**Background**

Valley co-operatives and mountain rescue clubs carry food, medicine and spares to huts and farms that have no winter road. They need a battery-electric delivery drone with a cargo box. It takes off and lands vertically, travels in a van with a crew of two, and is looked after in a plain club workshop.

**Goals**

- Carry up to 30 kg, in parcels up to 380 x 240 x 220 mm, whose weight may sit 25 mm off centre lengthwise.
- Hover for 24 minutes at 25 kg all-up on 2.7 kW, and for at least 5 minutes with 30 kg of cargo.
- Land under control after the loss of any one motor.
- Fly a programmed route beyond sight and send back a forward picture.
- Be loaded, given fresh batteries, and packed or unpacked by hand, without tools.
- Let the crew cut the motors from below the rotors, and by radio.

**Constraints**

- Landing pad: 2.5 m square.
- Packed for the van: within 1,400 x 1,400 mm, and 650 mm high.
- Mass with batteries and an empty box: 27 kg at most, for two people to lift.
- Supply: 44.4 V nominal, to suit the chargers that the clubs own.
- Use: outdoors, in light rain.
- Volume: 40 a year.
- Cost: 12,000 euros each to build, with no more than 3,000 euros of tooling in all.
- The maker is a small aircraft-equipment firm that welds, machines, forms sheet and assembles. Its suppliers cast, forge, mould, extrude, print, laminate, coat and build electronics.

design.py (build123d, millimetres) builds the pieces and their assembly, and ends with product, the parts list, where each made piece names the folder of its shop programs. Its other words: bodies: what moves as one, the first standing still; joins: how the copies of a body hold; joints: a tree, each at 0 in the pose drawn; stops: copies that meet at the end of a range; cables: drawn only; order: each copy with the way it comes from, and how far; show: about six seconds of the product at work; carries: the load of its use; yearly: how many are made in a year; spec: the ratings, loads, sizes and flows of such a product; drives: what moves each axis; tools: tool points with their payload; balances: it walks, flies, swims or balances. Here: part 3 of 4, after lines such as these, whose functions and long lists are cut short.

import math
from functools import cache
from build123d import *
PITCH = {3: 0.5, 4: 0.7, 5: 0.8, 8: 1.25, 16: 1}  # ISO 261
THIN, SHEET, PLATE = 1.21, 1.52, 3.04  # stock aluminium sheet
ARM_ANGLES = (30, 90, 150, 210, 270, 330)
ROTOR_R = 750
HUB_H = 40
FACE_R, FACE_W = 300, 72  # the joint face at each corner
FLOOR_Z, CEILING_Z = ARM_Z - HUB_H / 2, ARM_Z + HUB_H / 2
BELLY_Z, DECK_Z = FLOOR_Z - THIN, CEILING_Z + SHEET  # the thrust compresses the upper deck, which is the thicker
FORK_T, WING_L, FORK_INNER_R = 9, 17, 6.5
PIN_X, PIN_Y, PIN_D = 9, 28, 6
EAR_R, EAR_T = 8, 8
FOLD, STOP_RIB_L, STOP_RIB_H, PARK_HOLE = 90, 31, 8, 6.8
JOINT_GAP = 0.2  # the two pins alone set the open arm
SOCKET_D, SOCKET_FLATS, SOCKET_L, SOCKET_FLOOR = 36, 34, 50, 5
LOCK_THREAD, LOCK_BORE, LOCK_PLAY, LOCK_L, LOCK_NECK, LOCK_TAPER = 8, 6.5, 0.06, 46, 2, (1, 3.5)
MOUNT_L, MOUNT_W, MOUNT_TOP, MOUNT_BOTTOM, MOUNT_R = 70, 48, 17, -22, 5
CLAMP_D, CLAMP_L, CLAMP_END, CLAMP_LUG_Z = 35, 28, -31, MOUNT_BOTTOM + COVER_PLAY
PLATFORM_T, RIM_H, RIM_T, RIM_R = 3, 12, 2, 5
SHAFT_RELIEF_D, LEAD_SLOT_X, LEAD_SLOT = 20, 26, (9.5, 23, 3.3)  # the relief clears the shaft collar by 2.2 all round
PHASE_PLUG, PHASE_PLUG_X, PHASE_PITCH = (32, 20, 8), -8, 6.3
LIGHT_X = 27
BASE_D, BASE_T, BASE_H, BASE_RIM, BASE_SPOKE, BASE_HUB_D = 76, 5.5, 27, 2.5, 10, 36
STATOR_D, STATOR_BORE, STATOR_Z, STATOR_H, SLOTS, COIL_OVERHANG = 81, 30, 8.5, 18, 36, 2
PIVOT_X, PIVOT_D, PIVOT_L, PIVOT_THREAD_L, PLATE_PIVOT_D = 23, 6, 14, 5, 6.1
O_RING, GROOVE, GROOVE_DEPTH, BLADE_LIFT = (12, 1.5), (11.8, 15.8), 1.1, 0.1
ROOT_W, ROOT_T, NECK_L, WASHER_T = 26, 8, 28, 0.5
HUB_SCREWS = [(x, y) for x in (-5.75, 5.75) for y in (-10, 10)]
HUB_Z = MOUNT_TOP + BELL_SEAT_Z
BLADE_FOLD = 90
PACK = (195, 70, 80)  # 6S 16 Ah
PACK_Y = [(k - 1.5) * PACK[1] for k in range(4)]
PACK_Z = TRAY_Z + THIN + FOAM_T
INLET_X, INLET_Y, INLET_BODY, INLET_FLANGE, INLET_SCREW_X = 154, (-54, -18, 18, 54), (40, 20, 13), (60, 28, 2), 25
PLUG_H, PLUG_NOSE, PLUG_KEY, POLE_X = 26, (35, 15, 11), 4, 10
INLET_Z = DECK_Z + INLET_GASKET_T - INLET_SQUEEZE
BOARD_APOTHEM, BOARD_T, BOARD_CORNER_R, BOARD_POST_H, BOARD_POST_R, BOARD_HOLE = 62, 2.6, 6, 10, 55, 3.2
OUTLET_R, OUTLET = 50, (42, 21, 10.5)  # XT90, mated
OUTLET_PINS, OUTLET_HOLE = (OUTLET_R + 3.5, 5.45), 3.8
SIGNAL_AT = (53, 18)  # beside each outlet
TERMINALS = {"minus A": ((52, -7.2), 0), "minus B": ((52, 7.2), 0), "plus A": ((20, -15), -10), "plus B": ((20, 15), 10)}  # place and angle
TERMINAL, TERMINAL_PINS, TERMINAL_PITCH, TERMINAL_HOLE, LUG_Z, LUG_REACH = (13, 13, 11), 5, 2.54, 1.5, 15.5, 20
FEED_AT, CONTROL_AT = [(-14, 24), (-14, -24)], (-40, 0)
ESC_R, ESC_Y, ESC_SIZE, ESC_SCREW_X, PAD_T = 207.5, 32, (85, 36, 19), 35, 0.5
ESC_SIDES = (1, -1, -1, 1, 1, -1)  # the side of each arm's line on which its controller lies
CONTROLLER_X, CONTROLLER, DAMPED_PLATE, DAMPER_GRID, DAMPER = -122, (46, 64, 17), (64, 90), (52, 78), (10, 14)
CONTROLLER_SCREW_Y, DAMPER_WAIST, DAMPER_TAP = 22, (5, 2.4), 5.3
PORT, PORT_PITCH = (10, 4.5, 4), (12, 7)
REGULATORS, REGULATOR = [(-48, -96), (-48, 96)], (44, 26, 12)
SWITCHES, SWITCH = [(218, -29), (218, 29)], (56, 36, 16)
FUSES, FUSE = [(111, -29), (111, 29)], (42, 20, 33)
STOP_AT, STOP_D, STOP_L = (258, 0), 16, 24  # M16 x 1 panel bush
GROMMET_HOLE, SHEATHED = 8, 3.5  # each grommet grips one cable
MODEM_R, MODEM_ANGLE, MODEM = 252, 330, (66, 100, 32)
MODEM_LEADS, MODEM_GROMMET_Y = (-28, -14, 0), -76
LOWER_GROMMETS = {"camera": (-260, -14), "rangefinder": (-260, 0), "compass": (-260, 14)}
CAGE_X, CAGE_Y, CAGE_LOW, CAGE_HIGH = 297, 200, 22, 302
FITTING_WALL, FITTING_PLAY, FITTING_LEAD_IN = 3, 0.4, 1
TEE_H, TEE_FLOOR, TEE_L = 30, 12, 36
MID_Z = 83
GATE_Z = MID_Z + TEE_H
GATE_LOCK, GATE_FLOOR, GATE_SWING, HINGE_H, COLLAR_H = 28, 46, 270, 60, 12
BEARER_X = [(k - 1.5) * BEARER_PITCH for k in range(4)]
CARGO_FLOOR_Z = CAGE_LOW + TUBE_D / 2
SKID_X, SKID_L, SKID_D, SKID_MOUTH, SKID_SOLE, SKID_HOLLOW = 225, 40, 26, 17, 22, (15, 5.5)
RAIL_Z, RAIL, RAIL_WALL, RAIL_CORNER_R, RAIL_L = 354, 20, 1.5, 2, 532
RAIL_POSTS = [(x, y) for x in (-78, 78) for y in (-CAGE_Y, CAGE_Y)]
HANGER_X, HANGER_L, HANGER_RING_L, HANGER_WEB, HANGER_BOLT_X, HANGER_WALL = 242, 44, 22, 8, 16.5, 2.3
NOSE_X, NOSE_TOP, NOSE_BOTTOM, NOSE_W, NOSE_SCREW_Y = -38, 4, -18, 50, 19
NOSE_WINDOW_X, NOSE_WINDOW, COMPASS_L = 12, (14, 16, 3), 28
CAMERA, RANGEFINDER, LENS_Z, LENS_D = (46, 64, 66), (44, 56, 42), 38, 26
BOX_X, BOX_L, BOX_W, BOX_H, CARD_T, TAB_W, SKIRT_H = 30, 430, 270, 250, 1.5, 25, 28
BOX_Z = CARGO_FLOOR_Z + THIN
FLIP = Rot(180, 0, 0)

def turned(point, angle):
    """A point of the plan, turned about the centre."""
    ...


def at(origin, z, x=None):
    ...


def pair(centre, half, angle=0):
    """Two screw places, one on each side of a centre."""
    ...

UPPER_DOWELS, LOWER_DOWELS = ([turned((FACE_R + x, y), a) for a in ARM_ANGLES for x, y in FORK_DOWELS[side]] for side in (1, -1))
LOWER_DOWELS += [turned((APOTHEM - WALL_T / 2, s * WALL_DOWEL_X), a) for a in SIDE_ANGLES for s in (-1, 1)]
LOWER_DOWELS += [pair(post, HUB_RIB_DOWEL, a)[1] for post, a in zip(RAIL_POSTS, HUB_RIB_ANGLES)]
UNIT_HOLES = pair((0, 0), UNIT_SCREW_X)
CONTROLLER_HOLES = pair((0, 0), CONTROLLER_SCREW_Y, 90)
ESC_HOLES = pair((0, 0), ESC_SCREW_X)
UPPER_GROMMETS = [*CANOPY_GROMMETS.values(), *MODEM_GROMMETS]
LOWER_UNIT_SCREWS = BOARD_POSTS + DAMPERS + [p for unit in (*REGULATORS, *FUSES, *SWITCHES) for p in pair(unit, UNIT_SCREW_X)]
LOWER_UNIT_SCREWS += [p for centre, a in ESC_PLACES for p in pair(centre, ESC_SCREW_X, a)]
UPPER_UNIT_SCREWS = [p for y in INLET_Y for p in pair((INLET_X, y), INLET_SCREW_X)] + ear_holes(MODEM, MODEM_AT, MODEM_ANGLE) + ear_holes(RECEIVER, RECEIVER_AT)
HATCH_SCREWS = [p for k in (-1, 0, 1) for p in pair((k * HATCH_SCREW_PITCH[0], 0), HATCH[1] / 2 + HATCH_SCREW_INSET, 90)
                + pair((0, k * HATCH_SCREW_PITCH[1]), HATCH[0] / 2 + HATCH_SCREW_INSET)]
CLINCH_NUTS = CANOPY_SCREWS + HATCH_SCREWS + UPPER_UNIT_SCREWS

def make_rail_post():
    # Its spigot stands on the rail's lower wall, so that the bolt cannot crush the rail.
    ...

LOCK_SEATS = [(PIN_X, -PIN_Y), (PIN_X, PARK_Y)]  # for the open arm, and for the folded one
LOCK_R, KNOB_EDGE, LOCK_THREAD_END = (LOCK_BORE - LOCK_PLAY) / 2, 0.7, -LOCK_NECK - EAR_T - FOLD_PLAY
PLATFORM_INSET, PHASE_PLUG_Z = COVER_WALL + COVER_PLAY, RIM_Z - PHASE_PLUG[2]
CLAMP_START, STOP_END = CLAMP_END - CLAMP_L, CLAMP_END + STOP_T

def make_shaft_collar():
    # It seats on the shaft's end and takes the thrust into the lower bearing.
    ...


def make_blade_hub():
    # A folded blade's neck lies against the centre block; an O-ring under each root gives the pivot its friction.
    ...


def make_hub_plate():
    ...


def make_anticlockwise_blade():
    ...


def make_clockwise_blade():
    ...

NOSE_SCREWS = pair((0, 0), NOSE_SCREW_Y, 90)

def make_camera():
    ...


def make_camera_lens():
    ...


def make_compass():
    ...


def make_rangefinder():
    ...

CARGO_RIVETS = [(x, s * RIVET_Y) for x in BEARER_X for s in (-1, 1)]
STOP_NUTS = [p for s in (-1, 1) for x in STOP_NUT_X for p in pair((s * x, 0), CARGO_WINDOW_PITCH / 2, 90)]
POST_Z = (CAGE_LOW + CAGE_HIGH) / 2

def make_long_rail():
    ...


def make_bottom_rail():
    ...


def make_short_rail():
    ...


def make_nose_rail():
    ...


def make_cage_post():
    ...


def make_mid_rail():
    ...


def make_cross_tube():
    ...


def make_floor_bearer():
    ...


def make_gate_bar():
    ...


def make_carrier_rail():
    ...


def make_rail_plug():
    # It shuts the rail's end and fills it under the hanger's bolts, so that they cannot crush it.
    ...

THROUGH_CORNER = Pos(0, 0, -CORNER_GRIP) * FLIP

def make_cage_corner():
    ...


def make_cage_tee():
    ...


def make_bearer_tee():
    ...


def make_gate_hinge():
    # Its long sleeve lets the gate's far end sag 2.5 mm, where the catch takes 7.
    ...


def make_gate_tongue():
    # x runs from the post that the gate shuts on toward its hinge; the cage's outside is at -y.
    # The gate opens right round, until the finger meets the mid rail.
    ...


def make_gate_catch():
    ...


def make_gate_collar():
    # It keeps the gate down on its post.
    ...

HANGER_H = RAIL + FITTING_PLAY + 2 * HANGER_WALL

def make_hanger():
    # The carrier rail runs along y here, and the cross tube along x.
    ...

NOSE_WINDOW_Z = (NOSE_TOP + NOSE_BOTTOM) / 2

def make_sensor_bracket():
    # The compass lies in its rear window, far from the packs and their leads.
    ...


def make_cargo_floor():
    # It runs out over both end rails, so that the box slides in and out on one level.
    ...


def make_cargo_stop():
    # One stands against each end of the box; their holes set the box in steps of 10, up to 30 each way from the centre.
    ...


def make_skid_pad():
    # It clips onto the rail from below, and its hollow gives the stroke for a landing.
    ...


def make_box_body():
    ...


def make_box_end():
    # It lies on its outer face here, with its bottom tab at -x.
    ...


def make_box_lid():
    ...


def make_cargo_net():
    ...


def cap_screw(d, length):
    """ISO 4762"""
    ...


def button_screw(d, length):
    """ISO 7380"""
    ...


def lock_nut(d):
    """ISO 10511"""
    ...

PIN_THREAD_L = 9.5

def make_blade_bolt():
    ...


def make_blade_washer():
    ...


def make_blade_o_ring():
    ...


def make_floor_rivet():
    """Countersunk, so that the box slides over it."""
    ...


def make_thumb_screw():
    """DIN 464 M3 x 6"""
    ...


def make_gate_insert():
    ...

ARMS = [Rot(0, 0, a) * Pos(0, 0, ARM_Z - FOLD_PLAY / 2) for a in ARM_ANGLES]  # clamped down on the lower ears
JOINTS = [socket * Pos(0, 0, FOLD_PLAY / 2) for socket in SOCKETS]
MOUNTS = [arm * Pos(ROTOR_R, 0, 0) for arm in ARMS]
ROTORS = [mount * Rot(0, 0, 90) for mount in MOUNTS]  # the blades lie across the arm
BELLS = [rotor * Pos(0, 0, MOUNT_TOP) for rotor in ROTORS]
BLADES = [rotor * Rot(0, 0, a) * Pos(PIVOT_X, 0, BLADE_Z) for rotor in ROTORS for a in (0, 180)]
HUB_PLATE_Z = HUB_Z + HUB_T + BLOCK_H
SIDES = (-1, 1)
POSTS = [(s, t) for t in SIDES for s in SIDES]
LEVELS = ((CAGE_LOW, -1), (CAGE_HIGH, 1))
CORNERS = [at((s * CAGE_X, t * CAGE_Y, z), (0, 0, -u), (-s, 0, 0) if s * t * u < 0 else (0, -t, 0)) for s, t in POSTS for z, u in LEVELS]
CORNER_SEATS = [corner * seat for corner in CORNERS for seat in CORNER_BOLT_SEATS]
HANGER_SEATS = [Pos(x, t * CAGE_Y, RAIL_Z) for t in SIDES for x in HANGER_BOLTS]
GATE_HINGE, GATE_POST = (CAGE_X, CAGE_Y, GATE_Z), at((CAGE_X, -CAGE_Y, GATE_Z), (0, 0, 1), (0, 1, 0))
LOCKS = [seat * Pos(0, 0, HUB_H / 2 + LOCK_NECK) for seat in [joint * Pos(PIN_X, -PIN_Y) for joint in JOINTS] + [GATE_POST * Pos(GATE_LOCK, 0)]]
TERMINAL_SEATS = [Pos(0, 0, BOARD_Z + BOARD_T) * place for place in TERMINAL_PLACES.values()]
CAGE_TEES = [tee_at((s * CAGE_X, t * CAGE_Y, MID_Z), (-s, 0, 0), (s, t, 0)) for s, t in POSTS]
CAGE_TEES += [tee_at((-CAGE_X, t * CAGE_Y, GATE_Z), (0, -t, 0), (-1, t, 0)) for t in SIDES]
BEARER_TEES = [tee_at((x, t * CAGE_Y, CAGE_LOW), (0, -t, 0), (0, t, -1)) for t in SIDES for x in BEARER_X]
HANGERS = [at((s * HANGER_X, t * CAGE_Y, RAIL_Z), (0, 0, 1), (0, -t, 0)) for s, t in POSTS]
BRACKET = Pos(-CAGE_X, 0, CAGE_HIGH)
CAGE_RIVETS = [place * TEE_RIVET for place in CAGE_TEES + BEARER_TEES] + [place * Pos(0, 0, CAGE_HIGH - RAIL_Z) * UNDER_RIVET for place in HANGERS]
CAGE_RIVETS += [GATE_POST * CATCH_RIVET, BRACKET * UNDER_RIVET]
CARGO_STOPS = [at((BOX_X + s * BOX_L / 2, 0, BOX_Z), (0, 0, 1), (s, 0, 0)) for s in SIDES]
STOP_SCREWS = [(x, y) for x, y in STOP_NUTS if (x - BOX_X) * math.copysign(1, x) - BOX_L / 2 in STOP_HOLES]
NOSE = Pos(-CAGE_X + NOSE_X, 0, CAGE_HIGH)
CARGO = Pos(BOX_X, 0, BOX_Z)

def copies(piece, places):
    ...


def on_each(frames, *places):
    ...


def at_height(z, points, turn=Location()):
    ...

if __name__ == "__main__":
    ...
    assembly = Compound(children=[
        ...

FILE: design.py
        *copies(make_shaft_collar(), BELLS),  # Shaft collar
        *copies(button_screw(5, 10), on_each(BELLS, FLIP)),  # Collar screw, thread lock
        *copies(make_blade_hub(), on_each(ROTORS, Pos(0, 0, HUB_Z))),  # Blade hub
        *copies(make_hub_plate(), on_each(ROTORS, Pos(0, 0, HUB_PLATE_Z))),  # Hub plate
        *copies(cap_screw(3, 25), on_each(ROTORS, *at_height(HUB_PLATE_Z + PLATE, HUB_SCREWS))),  # Hub screw, thread lock
        *copies(make_blade_bolt(), on_each(BLADES, Pos(0, 0, ROOT_T + WASHER_T + PLATE))),  # Blade bolt, thread lock
        *copies(make_blade_washer(), on_each(BLADES, Pos(0, 0, -WASHER_T), Pos(0, 0, ROOT_T))),  # Blade washer
        *copies(make_blade_o_ring(), on_each(BLADES, Pos(0, 0, O_RING[1] / 2 - WASHER_T - BLADE_LIFT - GROOVE_DEPTH))),  # Blade O-ring
        *copies(make_clockwise_blade(), [place for k, place in enumerate(BLADES) if k % 4 < 2]),  # Clockwise blade
        *copies(make_anticlockwise_blade(), [place for k, place in enumerate(BLADES) if k % 4 > 1]),  # Anticlockwise blade

        *copies(make_rail_post(), at_height(RAIL_Z + RAIL / 2, RAIL_POSTS)),  # Rail post
        *copies(cap_screw(5, 100), at_height(DECK_Z, RAIL_POSTS)),  # Rail bolt
        *copies(make_carrier_rail(), [Pos(0, t * CAGE_Y, RAIL_Z) for t in SIDES]),  # Carrier rail
        *copies(make_rail_plug(), [at((s * RAIL_L / 2, t * CAGE_Y, RAIL_Z), (0, 0, 1), (s, 0, 0)) for s, t in POSTS]),  # Rail plug
        *copies(make_hanger(), HANGERS),  # Hanger
        *copies(make_cage_corner(), CORNERS),  # Cage corner
        *copies(make_cage_post(), [at((s * CAGE_X, t * CAGE_Y, POST_Z), (s, t, 0), (0, 0, 1)) for s, t in POSTS]),  # Cage post
        *copies(make_long_rail(), [at((0, t * CAGE_Y, CAGE_HIGH), (0, t, 1), (1, 0, 0)) for t in SIDES]),  # Long rail
        *copies(make_bottom_rail(), [at((0, t * CAGE_Y, CAGE_LOW), (0, t, -1), (1, 0, 0)) for t in SIDES]),  # Bottom rail
        *copies(make_short_rail(), [at((s * CAGE_X, 0, z), (s, 0, u), (0, 1, 0)) for s in SIDES for z, u in LEVELS if (s, u) != (-1, 1)]),  # Short rail
        BRACKET * at((0, 0, 0), (-1, 0, 1), (0, 1, 0)) * make_nose_rail(),  # Nose rail-1
        *copies(make_mid_rail(), [Pos(0, t * CAGE_Y, MID_Z) for t in SIDES]),  # Mid rail
        *copies(make_cross_tube(), at_height(RAIL_Z, pair((0, 0), HANGER_X), Rot(0, 0, 90)) + at_height(GATE_Z, [(-CAGE_X, 0)], Rot(0, 0, 90))),  # Cross tube
        *copies(make_floor_bearer(), [Pos(x, 0, CAGE_LOW) * Rot(0, 0, 90) for x in BEARER_X]),  # Floor bearer
        *copies(make_cage_tee(), CAGE_TEES),  # Cage tee
        *copies(make_bearer_tee(), BEARER_TEES),  # Bearer tee
        *copies(button_screw(3, 30), CORNER_SEATS + on_each(HANGER_SEATS, Pos(0, 0, HANGER_H / 2))),  # Cage bolt
        *copies(lock_nut(3), on_each(CORNER_SEATS, THROUGH_CORNER) + on_each(HANGER_SEATS, Pos(0, 0, -HANGER_H / 2) * FLIP)),  # Nut M3
        *copies(make_floor_rivet(), at_height(BOX_Z, CARGO_RIVETS)),  # Floor rivet
        *copies(make_skid_pad(), [Pos(s * SKID_X, t * CAGE_Y, CAGE_LOW) for s, t in POSTS]),  # Skid pad
        Pos(0, 0, CARGO_FLOOR_Z) * make_cargo_floor(),  # Cargo floor-1
        *copies(make_cargo_stop(), CARGO_STOPS),  # Cargo stop
        *copies(make_thumb_screw(), at_height(BOX_Z + SHEET, STOP_SCREWS)),  # Stop thumb screw, nylon patch
        at(GATE_HINGE, (0, 0, 1), (0, -1, 0)) * make_gate_hinge(),  # Gate hinge-1
        Pos(CAGE_X, (GATE_FLOOR - TEE_FLOOR) / 2, GATE_Z) * Rot(0, 0, 90) * make_gate_bar(),  # Gate bar-1
        GATE_POST * make_gate_tongue(),  # Gate tongue-1
        GATE_POST * make_gate_catch(),  # Gate catch-1
        GATE_POST * Pos(GATE_LOCK, 0, HUB_H / 2) * make_gate_insert(),  # Gate insert-1
        Pos(*GATE_HINGE) * Pos(0, 0, HINGE_H - TEE_H / 2 + FITTING_PLAY) * make_gate_collar(),  # Gate collar-1
        BRACKET * make_sensor_bracket(),  # Sensor bracket-1
        NOSE * Pos(NOSE_WINDOW_X, NOSE_W / 2, NOSE_WINDOW_Z) * make_compass(),  # Compass-1
        NOSE * Pos(0, 0, NOSE_TOP) * make_camera(),  # Camera-1
        NOSE * at((-CAMERA[0] / 2, 0, NOSE_TOP + LENS_Z), (-1, 0, 0)) * make_camera_lens(),  # Camera lens-1
        NOSE * Pos(0, 0, NOSE_BOTTOM) * make_rangefinder(),  # Rangefinder-1
        *copies(cap_screw(4, 70), on_each([NOSE], *at_height(NOSE_BOTTOM - RANGEFINDER[2], NOSE_SCREWS, FLIP))),  # Sensor screw, nylon patch

        CARGO * make_box_body(),  # Box body-1
        *copies(make_box_end(), [CARGO * at((s * BOX_L / 2, 0, BOX_H), (-s, 0, 0), (0, 0, 1)) for s in SIDES]),  # Box end
        CARGO * Pos(0, 0, BOX_H + CARD_T) * FLIP * make_box_lid(),  # Box lid-1
        CARGO * make_cargo_net(),  # Cargo net-1
    ])


# ================================================================ product
def nth(name, k, each=1):
    """The copies of a piece that belong to the k-th arm, blade or corner."""
    return [f"{name}-{k * each + i + 1}" for i in range(each)]


def run(name, first, last):
    return [f"{name}-{i}" for i in range(first, last + 1)]


def point(frame, *xyz):
    return [round(v, 3) for v in (frame * Pos(*xyz)).position]


def heading(frame, *xyz):
    return [round(v, 6) for v in ((frame * Pos(*xyz)).position - frame.position).normalized()]


def put(names, way=None, travel=None):
    step = {"put": [names] if isinstance(names, str) else names}
    return step | ({"from": list(way), "travel": travel} if way else {})


def made(name, material, finish, **more):
    return {name: {"folder": name.lower().replace(" ", "_"), "material": material, "finish": finish, **more}}


def bought(name, what, finish=None, **more):
    return {name: {"bought": what, **({"finish": finish} if finish else {}), **more}}

def thread(d, start, end, male=False):
    return {"male": male, "d": d, "pitch": PITCH[d], "from": list(start), "to": list(end)}


def feet(holes, depth=6):
    return [thread(3, (x, y, 0), (x, y, depth)) for x, y in holes]


UP, DOWN = (0, 0, 1), (0, 0, -1)
AL6061, AL7075, AL5052, STAINLESS = "aluminium 6061-T6", "aluminium 7075-T6", "aluminium 5052-H32", "stainless steel 303"
BLACK, PALE, NYLON, WHITE = "#1c1c1e anodised aluminium", "#dcdee2 anodised aluminium", "#202022 plastic", "#f4f4f2 plastic"
GREY, YELLOW = "#8e9094 anodised aluminium", "#e0b520 plastic"
BEARING = "BEARING 6901"
MOTOR = "frameless brushless outrunner motor 81 x 18, 36 slots, 42 poles, 135 rpm/V, 44 V 1500 W continuous (2800 W at the shaft and 80 A at peak), sensorless"
CAMERA_UNIT = "forward network camera with lens and H.264 encoder, 12 V 3 W"
BLADE = "folding propeller blade 28 x 9.2 inch, carbon-filled nylon, "

PIECES = {
    **made("Lower deck", AL6061, BLACK), **made("Upper deck", AL6061, PALE), **made("Hub wall", AL6061, PALE), **made("Hub rib", AL6061, PALE),
    **made("Arm fork", AL7075, PALE, threads=[thread(LOCK_THREAD, (*seat, HUB_H / 2), (*seat, HUB_H / 2 - EAR_T)) for seat in LOCK_SEATS]),
    **made("Hub spacer", AL6061, "#b3232a anodised aluminium"), **made("Tray post", AL6061, BLACK), **made("Rail post", AL6061, PALE),
    **made("Distribution board", "FR4", "green"), **made("Damping plate", AL6061, BLACK), **made("Antenna mast", "acetal (POM)", NYLON),
    **made("Battery tray", AL5052, BLACK), **made("Battery pad", "foam", "#303032 foam"), **made("Edge pad", "foam", "#303032 foam"),
    **made("Canopy", "ASA", WHITE), **made("Avionics cover", "PC", "clear"), **made("Cover gasket", "foam", "#303032 foam"),
    **made("Inlet gasket", "foam", "#303032 foam"),
    **made("Arm socket", AL7075, BLACK), **made("Arm tube", AL6061, BLACK),
    **made("Lock screw", "alloy steel 42CrMo4", "zinc steel", threads=[thread(LOCK_THREAD, (0, 0, -LOCK_NECK), (0, 0, LOCK_THREAD_END), True)]),  # quenched and tempered, zinc flake
    **made("Motor mount", AL6061, BLACK), **made("Mount cover", "PA12", WHITE),
    **made("Motor base", AL7075, BLACK), **made("Motor bell", AL6061, BLACK),  # not 7075, which cracks round a press fit in the wet
    **made("Motor shaft", STAINLESS, "stainless steel"), **made("Shaft collar", STAINLESS, "stainless steel"),
    **made("Blade hub", AL7075, BLACK), **made("Hub plate", AL7075, BLACK),
    **made("Carrier rail", AL6061, PALE), **made("Cargo floor", AL5052, GREY), **made("Cargo stop", AL5052, GREY),
    **{k: v for name in ("Cage post", "Long rail", "Bottom rail", "Short rail", "Nose rail", "Mid rail", "Cross tube", "Floor bearer", "Gate bar")
       for k, v in made(name, AL6061, BLACK).items()},
    **{k: v for name in ("Hanger", "Rail plug", "Cage corner", "Cage tee", "Bearer tee", "Gate hinge", "Gate tongue", "Gate catch", "Gate collar", "Sensor bracket")
       for k, v in made(name, "PA12", NYLON).items()},
    **{k: v for name in ("Box body", "Box end", "Box lid") for k, v in made(name, "card", "#f6f6f6 card").items()},

    **bought("Stator", MOTOR, "copper", material="electrical steel M270-35A", grams=310),
    **bought("Magnet ring", MOTOR, "blackened steel", material="mild steel S235", grams=110),
    **bought("Bearing outer ring", BEARING), **bought("Bearing inner ring", BEARING),
    **bought("Preload washer", "wave spring 18.5 x 23.7 x 0.2 for bearing preload, three nested turns, 2.5 free, 50 N at 1.6", "stainless steel",
             material="stainless spring steel 301", grams=0.8, flexible=True),
    **bought("Clockwise blade", BLADE + "clockwise", "#2a2b2e plastic", material="PA6-GF30", grams=66),
    **bought("Anticlockwise blade", BLADE + "anticlockwise", "#2a2b2e plastic", material="PA6-GF30", grams=66),
    **bought("Blade washer", "PTFE washer 6.1 x 18 x 0.5", WHITE, material="PTFE", grams=0.3),
    **bought("Blade O-ring", "ORING 12x1.5"),
    **bought("Lock washer", "rubber washer 6.2 x 12 x 2.5, 70 Shore A", "black rubber", material="rubber EPDM", grams=0.3),
    **bought("Floor rivet", "countersunk blind rivet 3.2 x 6, 90 degree head", "aluminium", material=AL5052, grams=0.2, set=True),
    **bought("Tube rivet", "blind rivet ISO 15977 3.2 x 8", "black paint", material=AL5052, grams=0.3, set=True),
    **bought("Blade bolt, thread lock", "propeller shoulder screw 6 x 14, M5 x 5, class 12.9, zinc flake", "zinc steel", material="alloy steel 42CrMo4", grams=6,
             threads=[thread(5, (0, 0, -PIVOT_L), (0, 0, -PIVOT_L - PIVOT_THREAD_L), True)]),
    **bought("Fold pin", "shoulder screw ISO 7379 6 x 40, M5, class 12.9, zinc flake", "zinc steel", material="alloy steel 42CrMo4", grams=13,
             threads=[thread(5, (0, 0, -HUB_H), (0, 0, -HUB_H - PIN_THREAD_L), True)]),
    **bought("Fold bush", "flanged polymer plain bush 6 x 8 x 8", "dark grey plastic", material="PA6-GF30", grams=0.4),
    **bought("Speed controller", "potted sensorless FOC speed controller (ESC) in an aluminium case, 12S 80 A, with current limit and lamp output", BLACK,
             material=AL6061, grams=100, threads=feet(ESC_HOLES)),
    **bought("Thermal pad", "thermal pad 85 x 36 x 0.5", "grey rubber", material="silicone", grams=3),
    **bought("Phase plug", "keyed three-pole plug and socket with 4 mm contacts, 80 A", YELLOW, material="PA6", grams=10),
    **bought("Cable tie", "cable tie 2.5 x 100, heat-stabilised, 80 N", NYLON, material="PA6", grams=0.2, flexible=True),
    **bought("Position light", "LED 5", "green plastic"),
    **bought("Battery pack", "lithium polymer battery pack 6S 22.2 V 16 Ah 15 C, 355 Wh, with protection board and thermistor", NYLON, material="PC", grams=1950),
    **bought("Battery strap", "hook-and-loop battery strap 25 mm", "#38383a fabric", material="fabric", grams=18),
    **bought("Battery inlet", "sealed keyed two-pole panel connector with 10 mm contacts, 250 A", YELLOW, material="PA6", grams=30),
    **bought("Battery plug", "keyed two-pole anti-spark plug with 10 mm contacts, 250 A", YELLOW, material="PA6", grams=26),
    **bought("Arm outlet", "XT90PW board connector with its plug, 90 A", YELLOW, material="PA6", grams=15),
    **bought("Power terminal", "M6 solder terminal, 25 pins, with screw and cable lug, 250 A", "tin", material="brass C260", grams=24),
    **bought("String fuse", "terminal fuse 250 A 58 V in its covered block", NYLON, material="PA6", grams=45, threads=feet(UNIT_HOLES)),
    **bought("Battery switch", "solid-state contactor with Hall current sensor and latching stop input, 60 V 250 A", BLACK, material=AL6061, grams=70, threads=feet(UNIT_HOLES)),
    **bought("Regulator", "DC-DC regulator module, 60 V in, 5 V 5 A and 12 V 2 A out", "#3a5f9e anodised aluminium", material=AL6061, grams=30, threads=feet(UNIT_HOLES)),
    **bought("Flight controller", "flight controller with two IMUs and two barometers, 5 V 3 W", "#d8641c anodised aluminium", material=AL6061, grams=60, threads=feet(CONTROLLER_HOLES)),
    **bought("Receiver", "remote control receiver with lead-out aerials and a switched output, 5 V 0.5 W", NYLON, material="ABS", grams=15),
    **bought("Modem", "LTE modem and router with built-in antenna, serial port and powered Ethernet port, 12 V 4 W", WHITE, material="ASA", grams=85),
    **bought("Satellite antenna", "GNSS antenna with receiver, 5 V 0.5 W", NYLON, material="ASA", grams=35, threads=[thread(4, (0, 0, 0), (0, 0, -8), True)]),
    **bought("Compass", "potted compass module, 5 V 0.1 W", NYLON, material="ABS", grams=8),
    **bought("Stop button", "sealed latching emergency stop switch 16 mm, two break contacts, 60 V 1 A", "red plastic", material="PA6", grams=14,
             threads=[thread(STOP_D, (0, 0, 0), (0, 0, -10), True)]),
    **bought("Button nut", "panel nut M16 x 1", "nickel", material="brass C360", grams=2, threads=[thread(STOP_D, (0, 0, 0), (0, 0, 3))]),
    **bought("Camera", CAMERA_UNIT, WHITE, material="ASA", grams=110, threads=[thread(4, (x, y, 0), (x, y, 8)) for x, y in NOSE_SCREWS]),
    **bought("Camera lens", CAMERA_UNIT, "#101014 plastic", material="PC", grams=5),
    **bought("Rangefinder", "laser rangefinder 100 m, 5 V 1 W", WHITE, material="ASA", grams=60),
    **bought("Damper", "waisted silicone gel bobbin mount 10 x 14, M3 both ends, 0.2 N/mm", "grey rubber", material="silicone", grams=2,
             threads=[thread(3, (0, 0, 0), (0, 0, DAMPER_TAP)), thread(3, (0, 0, DAMPER[1]), (0, 0, DAMPER[1] - DAMPER_TAP))]),  # 16 Hz, against 43 a second in a light hover
    **bought("Board post", "brass hexagon spacer M3 x 10", "nickel", material="brass C360", grams=1.7, threads=feet([(0, 0)], BOARD_POST_H)),
    **bought("Deck grommet", "slit rubber grommet 3.5 x 8 x 1.5", "black rubber", material="rubber EPDM", grams=0.3),
    **bought("Belly grommet", "slit rubber grommet 3.5 x 8 x 1.2", "black rubber", material="rubber EPDM", grams=0.3),
    **bought("Skid pad", "hollow rubber landing foot, clip-on for 20 mm tube, 40 long", "black rubber", material="rubber EPDM", grams=15),
    **bought("Cargo net", "elastic cargo net of 4 mm cord, with hooks", "black rubber", material="rubber EPDM", grams=110),
    **{k: v for name in ("Canopy thumb screw, nylon patch", "Stop thumb screw, nylon patch") for k, v in bought(
        name, "knurled thumb screw DIN 464 M3 x 6", "stainless steel", material="stainless steel 304", grams=4, threads=[thread(3, (0, 0, 0), (0, 0, -6), True)]).items()},
    **{name: {"bought": size} for name, size in {
        "Deck screw, thread lock": "ISO7380 M4x10", "Wall screw, thread lock": "ISO7380 M3x8", "Lower unit screw, nylon patch": "ISO7380 M3x6",
        "Upper unit screw, nylon patch": "ISO7380 M3x8", "Board screw, nylon patch": "ISO7380 M3x6", "Plate screw, thread lock": "ISO7380 M3x6", "Cover screw, nylon patch": "ISO7380 M3x8",
        "Hatch screw, nylon patch": "ISO7380 M3x8", "Tray bolt": "ISO7380 M5x60", "Rail bolt": "ISO4762 M5x100", "Dowel": "ISO2338 3x6", "Pinch screw, thread lock": "ISO4762 M3x16",
        "Dog screw, thread lock": "ISO4026 M4x8", "Motor screw, thread lock": "ISO4762 M4x8", "Collar screw, thread lock": "ISO7380 M5x10",
        "Hub screw, thread lock": "ISO4762 M3x25", "Cage bolt": "ISO7380 M3x30", "Mast screw, nylon patch": "ISO4762 M5x55", "Sensor screw, nylon patch": "ISO4762 M4x70",
        "Nut M3": "ISO10511 M3", "Nut M5": "ISO10511 M5", "Clinch nut": "CLINCH M3", "Gate insert": "INSERT M8x8"}.items()},
}

ON_ARM = {"Arm socket": 1, "Fold bush": 2, "Arm tube": 1, "Tube rivet": 2, "Motor mount": 1, "Pinch screw, thread lock": 1,
          "Dog screw, thread lock": 1, "Mount cover": 1, "Phase plug": 1, "Cable tie": 1, "Cover screw, nylon patch": 2, "Position light": 1,
          "Motor screw, thread lock": 4, "Motor base": 1, "Stator": 1, "Bearing outer ring": 2, "Preload washer": 1}
ON_ROTOR = {"Bearing inner ring": 2, "Motor shaft": 1, "Motor bell": 1, "Magnet ring": 1, "Shaft collar": 1,
            "Collar screw, thread lock": 1, "Blade hub": 1, "Hub plate": 1, "Hub screw, thread lock": 4, "Blade bolt, thread lock": 2, "Blade washer": 4, "Blade O-ring": 2}
UNLOCKED = 360 * math.ceil(LOCK_L / PITCH[LOCK_THREAD] + 1)  # the thread is free after seven turns, and the pin is then pulled straight out
OVER_OPEN = -round(math.degrees(JOINT_GAP / (2 * PIN_Y)), 1)  # with the lock out, the joint's faces meet here


def stowed(n, angle=BLADE_FOLD):
    """Both blades of a rotor laid back along their arm."""
    return {f"blade {n}a": angle, f"blade {n}b": -angle}


bodies, joints, stops, joins, drives = {"frame": ["Lower deck-1"]}, [], [], [], []
arm_steps, rigging, covering, blade_steps = [], [], [], []
for k, (joint, mount) in enumerate(zip(JOINTS, MOUNTS)):
    n = k + 1
    own = {name: nth(name, k, each) for name, each in (ON_ARM | ON_ROTOR).items()}
    one = {name: names[0] for name, names in own.items()}
    blades = nth("Anticlockwise blade" if k % 2 else "Clockwise blade", k // 2, 2)
    out, side = heading(joint, 1, 0, 0), heading(joint, 0, 1, 0)
    fork, lock, washer = f"Arm fork-{n}", f"Lock screw-{n}", f"Lock washer-{n}"
    bodies |= {f"arm {n}": [c for name in ON_ARM for c in own[name]], f"lock {n}": [lock, washer], f"rotor {n}": [c for name in ON_ROTOR for c in own[name]]}
    # The same screw pins the folded arm, from its second seat beside the fold pin; only its first seat is a joint here
    joints += [
        {"name": f"fold {n}", "type": "hinge", "on": "frame", "moves": f"arm {n}", "at": point(joint, PIN_X, PIN_Y, 0), "axis": UP, "range": [OVER_OPEN, FOLD],
         "after": {f"lock {n}": UNLOCKED} | stowed(n), "holds_by": [lock, one["Arm socket"]]},
        {"name": f"lock {n}", "type": "screw", "on": "frame", "moves": f"lock {n}", "at": point(joint, PIN_X, -PIN_Y, 0), "axis": UP, "pitch": PITCH[LOCK_THREAD],
         "range": [0, UNLOCKED], "comes_out": True, "holds_by": [washer, fork]},
        {"name": f"rotor {n}", "type": "hinge", "on": f"arm {n}", "moves": f"rotor {n}", "at": point(mount, 0, 0, MOUNT_TOP + BASE_H / 2), "axis": UP if k % 2 else DOWN}]
    stops += [{"joint": f"fold {n}", "at": angle, "between": [one["Arm socket"], fork]} for angle in (OVER_OPEN, FOLD)]
    for i, blade in enumerate(blades):
        name = f"blade {n}{'ab'[i]}"
        bodies[name] = [blade]
        joints.append({"name": name, "type": "hinge", "on": f"rotor {n}", "moves": name, "at": point(BLADES[2 * k + i], 0, 0, ROOT_T / 2), "axis": UP,
                       "range": [-BLADE_FOLD, BLADE_FOLD], "holds_by": [own["Blade washer"][2 * i + 1], blade]})
        stops += [{"joint": name, "at": s * BLADE_FOLD, "between": [blade, one["Blade hub"]]} for s in SIDES]
    # 4,900 rpm and 15 kgf of thrust at peak take 79 A and 44.2 V; a hover with 30 kg of cargo takes 3 N m and 1,380 W
    drives.append({"joint": f"rotor {n}", "by": [one["Stator"], one["Magnet ring"]], "rated": 3.5, "peak": 5.5, "speed": 4900 * 6})
    joins += [[bush, one["Arm socket"], "press"] for bush in own["Fold bush"]]
    joins += [[own["Bearing outer ring"][0], one["Motor base"], "glue"]]
    joins += [[ring, one["Motor shaft"], "press"] for ring in own["Bearing inner ring"]]
    joins += [[rivet, one[part], "stake"] for rivet in own["Tube rivet"] for part in ("Arm socket", "Arm tube")]  # set by its mandrel
    joins += [[one["Cable tie"], one[part], "tie"] for part in ("Motor mount", "Phase plug")]
    joins += [[one["Arm tube"], one["Arm socket"], "glue"], [one["Motor mount"], one["Arm tube"], "clamp"], [one["Position light"], one["Mount cover"], "glue"],
              [one["Stator"], one["Motor base"], "glue"], [one["Magnet ring"], one["Motor bell"], "glue"], [one["Motor shaft"], one["Motor bell"], "press"]]
    arm_steps += [
        {"group": f"bell {n}", "steps": [
            put(one["Motor bell"]), put(one["Motor shaft"], UP, 35), put([own["Bearing outer ring"][1], own["Bearing inner ring"][1]], DOWN, 28),
            put(one["Magnet ring"], DOWN, 10)]},
        {"group": f"motor {n}", "steps": [
            put(one["Motor base"]), put([own["Bearing outer ring"][0], own["Bearing inner ring"][0]], DOWN, 12), put(one["Stator"], UP, 25),
            put(one["Preload washer"], UP, 10), put(f"@bell {n}", UP, 30), put(one["Shaft collar"], DOWN, 8), put(one["Collar screw, thread lock"], DOWN, 14)]},
        {"group": f"cover {n}", "steps": [put(one["Mount cover"]), put(one["Position light"], UP, 12)]},
        {"group": f"arm {n}", "steps": [
            put(one["Arm socket"]), put(own["Fold bush"][0], DOWN, 16), put(own["Fold bush"][1], UP, 16), put(one["Arm tube"], out, 50),
            put(own["Tube rivet"][0], DOWN, 12), put(own["Tube rivet"][1], UP, 12), put(one["Motor mount"], out, 30), put(one["Dog screw, thread lock"], side, 15),
            put(one["Pinch screw, thread lock"], side, 35), put(f"@motor {n}", UP, 10), put(own["Motor screw, thread lock"], DOWN, 25)]}]
    rigging += [put(f"@arm {n}", out, 25), put(f"Fold pin-{n}", UP, 55), put(f"Nut M5-{n}", DOWN, 14)]
    covering += [put(one["Phase plug"], DOWN, 10), {"put": own["Cable tie"], "in_place": "tied"},
                 put(f"@cover {n}", DOWN, 45), put(own["Cover screw, nylon patch"], DOWN, 36)]
    blade_steps += [put(one["Blade hub"], UP, 10), put(own["Blade O-ring"], UP, 15), put(own["Blade washer"][::2], UP, 15), put(blades, UP, 20),
                    put(own["Blade washer"][1::2], UP, 10), put(one["Hub plate"], UP, 10), put(own["Hub screw, thread lock"], UP, 30), put(own["Blade bolt, thread lock"], UP, 25)]

GATE = ["Gate hinge-1", "Gate bar-1", "Gate tongue-1"]
bodies |= {"gate": GATE, "gate lock": ["Lock screw-7", "Lock washer-7"]}
# The lock holds the shut gate only; open, it swings freely
joints += [{"name": "gate", "type": "hinge", "on": "frame", "moves": "gate", "at": GATE_HINGE, "axis": UP, "range": [0, GATE_SWING],
            "after": {"gate lock": UNLOCKED}, "holds_by": ["Lock screw-7", "Gate tongue-1"]},
           {"name": "gate lock", "type": "screw", "on": "frame", "moves": "gate lock", "at": point(GATE_POST, GATE_LOCK, 0, 0), "axis": UP,
            "pitch": PITCH[LOCK_THREAD], "range": [0, UNLOCKED], "comes_out": True, "holds_by": ["Lock washer-7", "Gate catch-1"]}]
stops += [{"joint": "gate", "at": 0, "between": ["Gate tongue-1", "Gate catch-1"]}, {"joint": "gate", "at": GATE_SWING, "between": ["Gate tongue-1", "Mid rail-2"]}]

END_RAILS = (("Short rail-1", "Nose rail-1"), ("Short rail-2", "Short rail-3"))
SIDE_RAILS = [(f"Bottom rail-{n}", f"Long rail-{n}") for n in (1, 2)]
BEARERS = run("Floor bearer", 1, len(BEARER_X))
# Each fitting that a rivet places, with its tube
RIVETED = [(f"Cage tee-{k + 1}", f"Cage post-{post}") for k, post in enumerate((1, 2, 3, 4, 1, 3))]
RIVETED += [(tee_name, low) for row, (low, _) in enumerate(SIDE_RAILS) for tee_name in nth("Bearer tee", row, len(BEARERS))]
RIVETED += [(hanger, high) for row, (_, high) in enumerate(SIDE_RAILS) for hanger in nth("Hanger", row, 2)]
RIVETED += [("Gate catch-1", "Cage post-2"), ("Sensor bracket-1", "Nose rail-1")]
riveting = {}
for k, ((fitting, tube), seat) in enumerate(zip(RIVETED, CAGE_RIVETS), 2 * len(ARMS) + 1):
    joins += [[fitting, tube, "glue"], *[[f"Tube rivet-{k}", part, "stake"] for part in (fitting, tube)]]  # set by its mandrel
    riveting.setdefault(tube, []).append(put(f"Tube rivet-{k}", heading(seat, 0, 0, 1), 12))
for k, (s, t) in enumerate(POSTS):
    row, end = (t + 1) // 2, (s + 1) // 2
    for level, corner in enumerate(nth("Cage corner", k, 2)):
        joins += [[tube, corner, "glue"] for tube in (f"Cage post-{k + 1}", SIDE_RAILS[row][level], END_RAILS[end][level])]
    joins += [[f"Cage tee-{k + 1}", f"Mid rail-{row + 1}", "glue"], [f"Hanger-{k + 1}", f"Cross tube-{end + 1}", "glue"], [f"Skid pad-{k + 1}", SIDE_RAILS[row][0], "snap"]]
for row in range(2):
    joins += [[tee_name, bearer, "glue"] for tee_name, bearer in zip(nth("Bearer tee", row, len(BEARERS)), BEARERS)]
    joins += [[f"Cage tee-{5 + row}", "Cross tube-3", "glue"]]
    joins += [[f"Box end-{row + 1}", "Box body-1", "glue"], [f"Battery pad-{row + 1}", "Battery tray-1", "glue"]]
    joins += [["Cargo net-1", f"Mid rail-{row + 1}", "tie"]]  # hooked on
    joins += [[f"Battery strap-{row + 1}", held, "tie"] for held in ("Battery tray-1", "Battery pack-1", "Battery pack-4")]  # drawn tight, hook and loop
joins += [["Gate bar-1", "Gate hinge-1", "glue"], ["Gate bar-1", "Gate tongue-1", "glue"], ["Gate collar-1", "Cage post-4", "glue"], ["Compass-1", "Sensor bracket-1", "glue"]]
joins += [["Box body-1", "Cargo floor-1", "rests"], ["Box lid-1", "Box body-1", "rests"]]  # the net holds both down
joins += [["Gate insert-1", "Gate catch-1", "press"]]  # melted in with a hot iron
joins += [["Camera lens-1", "Camera-1", "glue"]]  # bought as one unit
DECK_GROMMETS, BELLY_GROMMETS = run("Deck grommet", 1, len(UPPER_GROMMETS)), run("Belly grommet", 1, len(LOWER_GROMMETS))
DECK_NUTS, FLOOR_NUTS = run("Clinch nut", 1, len(CLINCH_NUTS)), run("Clinch nut", len(CLINCH_NUTS) + 1, len(CLINCH_NUTS + STOP_NUTS))
FLOOR_RIVETS, SOLDERED = run("Floor rivet", 1, len(CARGO_RIVETS)), run("Arm outlet", 1, 6) + run("Power terminal", 1, len(TERMINALS))
FORKS, WALLS, RIBS = run("Arm fork", 1, 6), run("Hub wall", 1, 6), run("Hub rib", 1, 4)
DOWELLED = [part for part in FORKS + WALLS for _ in range(2)] + RIBS + [fork for fork in FORKS for _ in range(2)]
joins += [[f"Dowel-{k}", part, "press"] for k, part in enumerate(DOWELLED, 1)]
joins += [[wall, FORKS[k - i], "glue"] for k, wall in enumerate(WALLS) for i in (0, 1)]  # a sealant, which keeps the rain out
joins += [[ring, "Upper deck-1", "snap"] for ring in DECK_GROMMETS] + [[ring, "Lower deck-1", "snap"] for ring in BELLY_GROMMETS]
joins += [[rivet, part, "stake"] for k, rivet in enumerate(FLOOR_RIVETS) for part in ("Cargo floor-1", BEARERS[k // 2])]  # set by its mandrel
joins += [[pad, "Battery tray-1", "glue"] for pad in run("Edge pad", 1, 4)]
joins += [[nut, "Upper deck-1", "press"] for nut in DECK_NUTS] + [[nut, "Cargo floor-1", "press"] for nut in FLOOR_NUTS]
joins += [[part, "Distribution board-1", "solder"] for part in SOLDERED]
joins += [[f"Battery plug-{i}", f"Battery inlet-{i}", "press"] for i in range(1, 5)]  # plugged in by hand and held by its sprung contacts

cage_steps = []
for k, above in enumerate((["Cage tee-5"], ["@catch"], ["Cage tee-6"], ["@gate", "Gate collar-1"])):
    low, high = nth("Cage corner", k, 2)
    post = f"Cage post-{k + 1}"
    cage_steps.append({"group": f"post {k + 1}", "steps": [
        put(low), put(post, UP, 35), *[put(part, UP, 240) for part in (f"Cage tee-{k + 1}", *above)], *riveting[post], put(high, UP, 35)]})
for row, (low, high) in enumerate(SIDE_RAILS):
    cage_steps.append({"group": f"side {row + 1}", "steps": [
        put(f"@post {2 * row + 1}"), put([low, high, f"Mid rail-{row + 1}"], (1, 0, 0), 35),
        *[put(part, (1, 0, 0), 560) for part in nth("Bearer tee", row, len(BEARERS)) + nth("Hanger", row, 2)], *riveting[low], *riveting[high],
        put(f"@post {2 * row + 2}", (1, 0, 0), 35)]})
cage_bolting = []
for i, seat in enumerate(CORNER_SEATS):
    cage_bolting += [put(f"Cage bolt-{i + 1}", heading(seat, 0, 0, 1), 34), put(f"Nut M3-{i + 1}", heading(seat, 0, 0, -1), 30)]
dowelling = []
for part in FORKS + WALLS + RIBS:
    pins = [(f"Dowel-{k}", DOWN if k <= len(LOWER_DOWELS) else UP) for k, holder in enumerate(DOWELLED, 1) if holder == part]
    dowelling.append({"group": part.lower(), "steps": [put(part), *[put(pin, way, 8) for pin, way in pins]]})

order = [
    *arm_steps,
    *[{"group": f"lock {n}", "steps": [put(f"Lock screw-{n}"), put(f"Lock washer-{n}", DOWN, 50)]} for n in range(1, len(LOCKS) + 1)],
    {"group": "gate", "steps": [put("Gate hinge-1"), put("Gate bar-1", (0, -1, 0), 30), put("Gate tongue-1", (0, -1, 0), 30)]},
    {"group": "catch", "steps": [put("Gate catch-1"), put("Gate insert-1", UP, 12)]},
    {"group": "floor", "steps": [put("Cargo floor-1"), put(FLOOR_NUTS, DOWN, 5)]},
    {"group": "box", "steps": [put("Box body-1"), put(run("Box end", 1, 2), UP, 255), put("Box lid-1", UP, 32)]},
    *cage_steps,
    {"group": "cage", "steps": [
        put("@side 1"), put([*END_RAILS[0], *END_RAILS[1], *run("Cross tube", 1, 3), *BEARERS], (0, 1, 0), 35),
        put("Sensor bracket-1", (0, 1, 0), 230), *riveting["Nose rail-1"], put("@side 2", (0, 1, 0), 45), *cage_bolting, put("@lock 7", UP, 50),
        {"put": ["@floor"], "path": [[0, 0, 6], [2 * CAGE_X + 40, 0, 0]]}, put(FLOOR_RIVETS, UP, 20), put(run("Skid pad", 1, 4), DOWN, 25),
        put(run("Carrier rail", 1, 2), (1, 0, 0), 560), *[put(f"Rail plug-{k + 1}", (s, 0, 0), 50) for k, (s, _) in enumerate(POSTS)],
        put(run("Cage bolt", 25, 32), UP, 34), put(run("Nut M3", 25, 32), DOWN, 8), put("Compass-1", (0, 1, 0), 32),
        put(["Camera-1", "Camera lens-1"], UP, 20), put("Rangefinder-1", DOWN, 20), put(run("Sensor screw, nylon patch", 1, 2), DOWN, 75),
        {"put": ["@box"], "path": [[-BOX_X, 0, 0], [0, 0, RAIL_Z]]},  # in service it slides in through the open gate
        *[{"put": names, "path": [[0, 0, 10], [s * 160, 0, 0]]} for k, s in enumerate(SIDES) for names in (nth("Cargo stop", k), nth("Stop thumb screw, nylon patch", k, 2))]]},
    {"group": "board", "steps": [put("Distribution board-1"), put(SOLDERED, UP, 10)]},
    {"group": "autopilot", "steps": [put("Damping plate-1"), put("Flight controller-1", UP, 10), put(run("Plate screw, thread lock", 5, 6), DOWN, 10)]},
    {"group": "upper deck", "steps": [
        put("Upper deck-1"), put(DECK_NUTS, DOWN, 5), put(DECK_GROMMETS + run("Inlet gasket", 1, 4), UP, 8),
        put([*run("Battery inlet", 1, 4), "Modem-1", "Receiver-1"], UP, 20), put(run("Upper unit screw, nylon patch", 1, len(UPPER_UNIT_SCREWS)), UP, 35)]},
    *dowelling,
    put("Lower deck-1"), put(BELLY_GROMMETS, UP, 8), put("Stop button-1", DOWN, 28), put("Button nut-1", UP, 28),
    *[put(["@" + part.lower() for part in parts], UP, 45) for parts in (FORKS, WALLS, RIBS)],
    put(run("Deck screw, thread lock", 1, 24) + run("Wall screw, thread lock", 1, 28), DOWN, 14), put(run("Thermal pad", 1, 6), UP, 45),
    put([*run("Speed controller", 1, 6), *run("Board post", 1, 4), *run("Damper", 1, 4), *run("Regulator", 1, 2), *run("String fuse", 1, 2),
         *run("Battery switch", 1, 2), *run("Hub spacer", 1, 5)], UP, 45),
    put(run("Lower unit screw, nylon patch", 1, len(LOWER_UNIT_SCREWS)), DOWN, 10), put("@board", UP, 35), put("@autopilot", UP, 35),
    put(run("Board screw, nylon patch", 1, 4) + run("Plate screw, thread lock", 1, 4), UP, 35),
    # With the hub still open, each controller's leads are drawn through its arm and plugged to the motor, and all cables between the decks are laid.
    *rigging, *covering,
    # Before the upper deck is lowered, its two plus leads are bolted to the battery switches and the motor cut is plugged in.
    put("@upper deck", UP, 25), put(run("Deck screw, thread lock", 25, 48) + run("Wall screw, thread lock", 29, 56), UP, 14),
    *[put(f"@lock {n}", UP, 50) for n in range(1, len(ARMS) + 1)],
    put("Antenna mast-1", UP, 20), put("Mast screw, nylon patch-1", DOWN, 60),
    put(run("Rail bolt", 1, 4), UP, 105), put(run("Rail post", 1, 4), DOWN, 60), put("@cage", DOWN, 40), put(run("Nut M5", 11, 14), DOWN, 14),
    # The leads from the upper deck and the nose are plugged in through the hatch, which is shut only then; the antenna's has a plug at each end.
    put("Cover gasket-1", UP, 100), put("Avionics cover-1", UP, 100), put(run("Hatch screw, nylon patch", 1, len(HATCH_SCREWS)), UP, 100), put("Satellite antenna-1", UP, 12),
    put(run("Tray post", 1, 4), UP, 10), put("Battery tray-1", UP, 30), put(run("Tray bolt", 1, 4), UP, 65), put(run("Nut M5", 7, 10), DOWN, 12),
    put(run("Battery pad", 1, 2) + run("Edge pad", 1, 4), UP, 30), *[put(pack, UP, 30) for pack in run("Battery pack", 1, 4)],
    {"put": run("Battery strap", 1, 2), "in_place": "threaded"}, put(run("Battery plug", 1, 4), UP, 15),
    put("Canopy-1", UP, 130), put(run("Canopy thumb screw, nylon patch", 1, 4), UP, 10),
    *blade_steps,
    {"put": ["Cargo net-1"], "in_place": "tied"},  # stretched over the box and hooked on
]

# Supply rails
#   44.4 V: two strings of two packs in series; 60 A in a light hover, 190 A with 30 kg of cargo, 480 A at peak. Each string has 4 AWG leads,
#           250 A plugs and its own pair of 250 A terminals on the board, and its plus passes a 250 A battery switch and a 250 A fuse,
#           so that one string alone carries the loaded hover. Six XT90 outlets and 10 AWG pairs feed the speed controllers
#           (31 A each with that cargo, 80 A at peak), which lie in the hub: only leads behind their current limit cross the folds.
#           Each battery switch feeds its own gate drive from its input and a thin lead to its string's minus terminal, so it closes before the regulators run.
#   5 V 5 A, twice: the regulators, each behind a fuse on the board, feed the flight controller's two inputs.
#   12 V 2 A: the left regulator feeds the modem, and the modem the camera, through its Ethernet cable.
# Loads and signals
#   Each stator has three phase leads from its speed controller, through a plug under the motor, and each position light two leads from the same.
#   They cross the fold in a corrugated conduit, which is stiff enough to push them back into a rolling loop in the hub.
#   Each speed controller takes its command by a twisted pair from the board, which has them by one cable from the flight controller.
#   Receiver, satellite antenna, compass and rangefinder each have one cable with supply and data to the flight controller;
# the modem has a serial cable to it, and each battery switch one for its current sensor.
#   The stop button and the receiver's motor cut open both battery switches by wires of their own, without the flight controller.
RED, DARK, PALE_LEAD = "#b01c1c rubber", "black rubber", "white rubber"
AWG4, AWG10, AWG12, SIGNAL, LINK, RETURN, CONDUIT = 8, 5.2, 4.4, 3, 3, 2, 13
AHEAD, BACK, LEFT, RIGHT = (1, 0, 0), (-1, 0, 0), (0, 1, 0), (0, -1, 0)
HUB = Pos(0, 0, FLOOR_Z)  # heights in the hub count from its floor
BOARD_TOP, INLET_FOOT, ESC_TOP = BOARD_POST_H + BOARD_T, INLET_Z - INLET_BODY[2] - FLOOR_Z, PAD_T + ESC_SIZE[2]
ESC_END, LOOP_R, LOOP_X, LOOP_Y = ESC_R - ESC_SIZE[0] / 2, 15, 139, 20  # the loop rolls 24 mm for the 48 that a fold draws out
CONDUIT_ENDS, BUNDLE_R = (FACE_R - 70, FACE_R + SOCKET_L + 10), 2.6


def along(body, frame, *stations):
    return [[body, point(frame, *place), heading(frame, *way)] for place, way in stations]


def cable(d, finish, *legs):
    return {"d": d, "finish": finish, "through": [station for leg in legs for station in leg]}


def fixed(d, finish, *stations):
    return cable(d, finish, along("frame", HUB, *stations))


def port(column, row):
    """The way into one of the flight controller's sockets."""
    x, y, z = CONTROLLER_X + CONTROLLER[0] / 2, column * PORT_PITCH[0], DAMPER[1] + SHEET + (CONTROLLER[2] + row * PORT_PITCH[1]) / 2
    return ((x + 4, y, z), BACK), ((x - PORT[2], y, z), BACK)


cables = []
for k, (arm, mount, side) in enumerate(zip(ARMS, MOUNTS, ESC_SIDES)):
    body, bay = f"arm {k + 1}", HUB * Rot(0, 0, ARM_ANGLES[k])

    def to_tip(height, y, z):
        """From the controller round the loop, over the fold and along the tube, at one place in the bundle."""
        back = side * (LOOP_Y - 2 * LOOP_R)
        return (along("frame", bay, ((ESC_END, side * LOOP_Y, height), BACK), ((LOOP_X, side * LOOP_Y, height), BACK),
                      ((LOOP_X - LOOP_R, side * (LOOP_Y - LOOP_R), height), (0, -side, 0)), ((LOOP_X, back, height), AHEAD), ((ESC_END + 10, back, height), AHEAD))
                + along("frame", arm, ((CONDUIT_ENDS[0], y, z), AHEAD), ((FACE_R - FORK_T, y, z), AHEAD))
                + along(body, arm, ((FACE_R + 2 * SOCKET_FLOOR, y, z), AHEAD), ((ROTOR_R - 120, y, z), AHEAD)))

    for s, finish in ((-1, RED), (1, DARK)):  # an outlet's plus lies at its -y
        cables.append(cable(AWG10, finish, along("frame", bay, ((OUTLET_R + OUTLET[0], s * OUTLET_PINS[1], BOARD_TOP + OUTLET[2] / 2), AHEAD),
                                                 ((126, side * 24 + s * 4.5, 26), (1, side * 0.8, 0)), ((ESC_END, side * 41 + s * 4, 13), AHEAD))))
        cables.append(cable(1, finish, to_tip(18 + s * 0.6, s * 4, 3),
                            along(body, mount, ((CLAMP_START - 10, s * 9, 0), (1, 0, -0.2)), ((STOP_END, s * 6, -6), AHEAD), ((6, s * 6, -6), AHEAD),
                                  ((9.5, s * 6, -9.5), DOWN), ((6, s * 6, -13), BACK), ((-6, s * 6, -13), BACK), ((-9.5, s * 6, -16.5), DOWN),
                                  ((-6, s * 6, -20), AHEAD), ((LIGHT_X - 5, s * 2, -12), AHEAD), ((LIGHT_X, s, MOUNT_BOTTOM + 5), DOWN))))
    cables.append(cable(SIGNAL, PALE_LEAD, along("frame", bay, ((SIGNAL_AT[0], side * SIGNAL_AT[1], BOARD_TOP), UP), ((70, side * 20, 32), AHEAD),
                                                 ((130, side * ESC_Y, 34), AHEAD), ((ESC_END + 8, side * ESC_Y, ESC_TOP), DOWN))))
    for i, finish in ((-1, RED), (0, DARK), (1, "#d8b020 rubber")):
        y, z = i * PHASE_PITCH, PHASE_PLUG_Z + PHASE_PLUG[2] / 2
        cables.append(cable(AWG12, finish, to_tip(9 + 5 * i, *turned((BUNDLE_R, 0), 90 - 120 * i)),
                            along(body, mount, ((CLAMP_END, y, z), AHEAD), ((PHASE_PLUG_X - PHASE_PLUG[0] / 2, y, z), AHEAD))))
        cables.append(cable(AWG12, finish, along(body, mount, ((PHASE_PLUG_X + PHASE_PLUG[0] / 2, y, z), AHEAD), ((LEAD_SLOT_X, y, MOUNT_TOP - PLATFORM_T / 2), (0.5, 0, 1)),
                                                 ((31, y, MOUNT_TOP + STATOR_Z - COIL_OVERHANG), (0.7, 0, 1)))))
    cables.append(cable(CONDUIT, DARK, along("frame", arm, ((CONDUIT_ENDS[0], 0, 0), AHEAD), ((FACE_R - FORK_T, 0, 0), AHEAD)),
                        along(body, arm, ((FACE_R + 2 * SOCKET_FLOOR, 0, 0), AHEAD), ((CONDUIT_ENDS[1], 0, 0), AHEAD))))
for pack_y, inlet_y in zip(PACK_Y, INLET_Y):
    for s, finish in ((-1, DARK), (1, RED)):
        cables.append(fixed(AWG4, finish, ((PACK[0] / 2, pack_y, PACK_Z - FLOOR_Z + 58 + 8 * s), AHEAD),
                            ((INLET_X + s * POLE_X, inlet_y, INLET_Z - FLOOR_Z + INLET_FLANGE[2] + PLUG_H), DOWN)))
LUGS = [(point(Pos(0, 0, -FLOOR_Z) * seat, LUG_REACH, 0, LUG_Z), heading(seat, -1, 0, 0)) for seat in TERMINAL_SEATS]
for s, minus, plus, fuse, switch, feed, regulator in zip(SIDES, LUGS[:2], LUGS[2:], FUSES, SWITCHES, FEED_AT[::-1], REGULATORS):
    inner, outer, front = s * INLET_Y[2], s * INLET_Y[3], switch[0] - SWITCH[0] / 2
    cables += [
        # The link between a string's two packs is a flat braid of 25 mm2.
        fixed(LINK, RED, ((INLET_X - POLE_X, outer, INLET_FOOT), DOWN), ((INLET_X, (inner + outer) / 2, INLET_FOOT - 13), (2 * POLE_X, inner - outer, 0)),
              ((INLET_X + POLE_X, inner, INLET_FOOT), UP)),
        fixed(AWG4, DARK, ((INLET_X - POLE_X, inner, INLET_FOOT), DOWN), ((118, s * 11, 5), (-1, -s * 0.15, 0)), minus),
        fixed(RETURN, DARK, ((minus[0][0], minus[0][1] - s * (AWG4 + RETURN) / 2, minus[0][2]), AHEAD), ((140, s * 3, 20), (1, 0, -0.2)), ((front, s * 14, 12), AHEAD)),
        # The plus lead lies in a loop, so that it is bolted to the switch while the upper deck's aft edge is raised by 100.
        fixed(AWG4, RED, ((INLET_X + POLE_X, outer, INLET_FOOT), DOWN), ((179, s * 73, 5), (0.8, s, 0)), ((195, s * 93, 5), (0.8, s, 0)),
              ((222, s * 101, 5), (1, -s * 0.35, 0)), ((switch[0] + 20, s * 78, 6), (0, -s, 0)), ((switch[0] + 20, switch[1] + s * SWITCH[1] / 2, 6), (0, -s, 0))),
        fixed(AWG4, RED, ((front, s * 20, 6), BACK), ((fuse[0] + FUSE[0] / 2, fuse[1], 6), BACK)),
        fixed(AWG4, RED, ((fuse[0] - FUSE[0] / 2, fuse[1], BOARD_TOP + LUG_Z), BACK), plus),
        fixed(4, RED, ((*feed, BOARD_TOP), UP), ((-22, s * 42, 34), (-0.4, s, 0)), ((-32, s * 74, 34), (-0.3, s, 0)), ((regulator[0] + 12, regulator[1], REGULATOR[2]), DOWN)),
        fixed(SIGNAL, RED, ((regulator[0] - 10, regulator[1] - s * 4, REGULATOR[2]), UP), ((-59, s * 74, 30), (0, -s, 0)), ((-64, s * 42, 29), (-0.4, -s, 0)), *port(2 * s, -1)),
        fixed(2.5, PALE_LEAD, ((front + 10, s * 18, SWITCH[2]), UP), ((178, s * 4, 33), BACK), ((90, s * 4, 34), BACK), ((20, s * 17, 35), BACK), ((-30, s * 17, 35), BACK), *port(s, -1)),
        fixed(2, DARK, ((STOP_AT[0], s * 4, STOP_L - THIN), UP), ((STOP_AT[0] - 10, s * 17, 35), (-1, s, 0)), ((switch[0] + 20, s * 30, SWITCH[2]), DOWN))]
ROOF, MODEM_FRAME = DECK_Z - FLOOR_Z, Rot(0, 0, MODEM_ANGLE) * Pos(MODEM_R, 0, FLOOR_Z)
NOSE_Z, COMPASS_X = CAGE_HIGH - FLOOR_Z, NOSE_X - CAGE_X + NOSE_WINDOW_X


def down_through(hole):
    return ((*hole, ROOF + 4), DOWN), ((*hole, HUB_H - 2), DOWN)


def up_through(hole):
    return ((*hole, -8), UP), ((*hole, 3), UP)


def from_modem(k, *stations):
    """Out of the modem's side and down its grommet, then forward between the spacers and the ribs."""
    x, y = MODEM_LEADS[k], -152 - 6 * k
    return cable(SHEATHED, DARK, along("frame", MODEM_FRAME, ((x, -MODEM[1] / 2, ROOF + 22), RIGHT), *down_through((x, MODEM_GROMMET_Y))),
                 along("frame", HUB, ((128, y - 12, 26), (-1, 0.3, 0)), ((80, y, 27), BACK), ((0, y, 27), BACK), *stations))
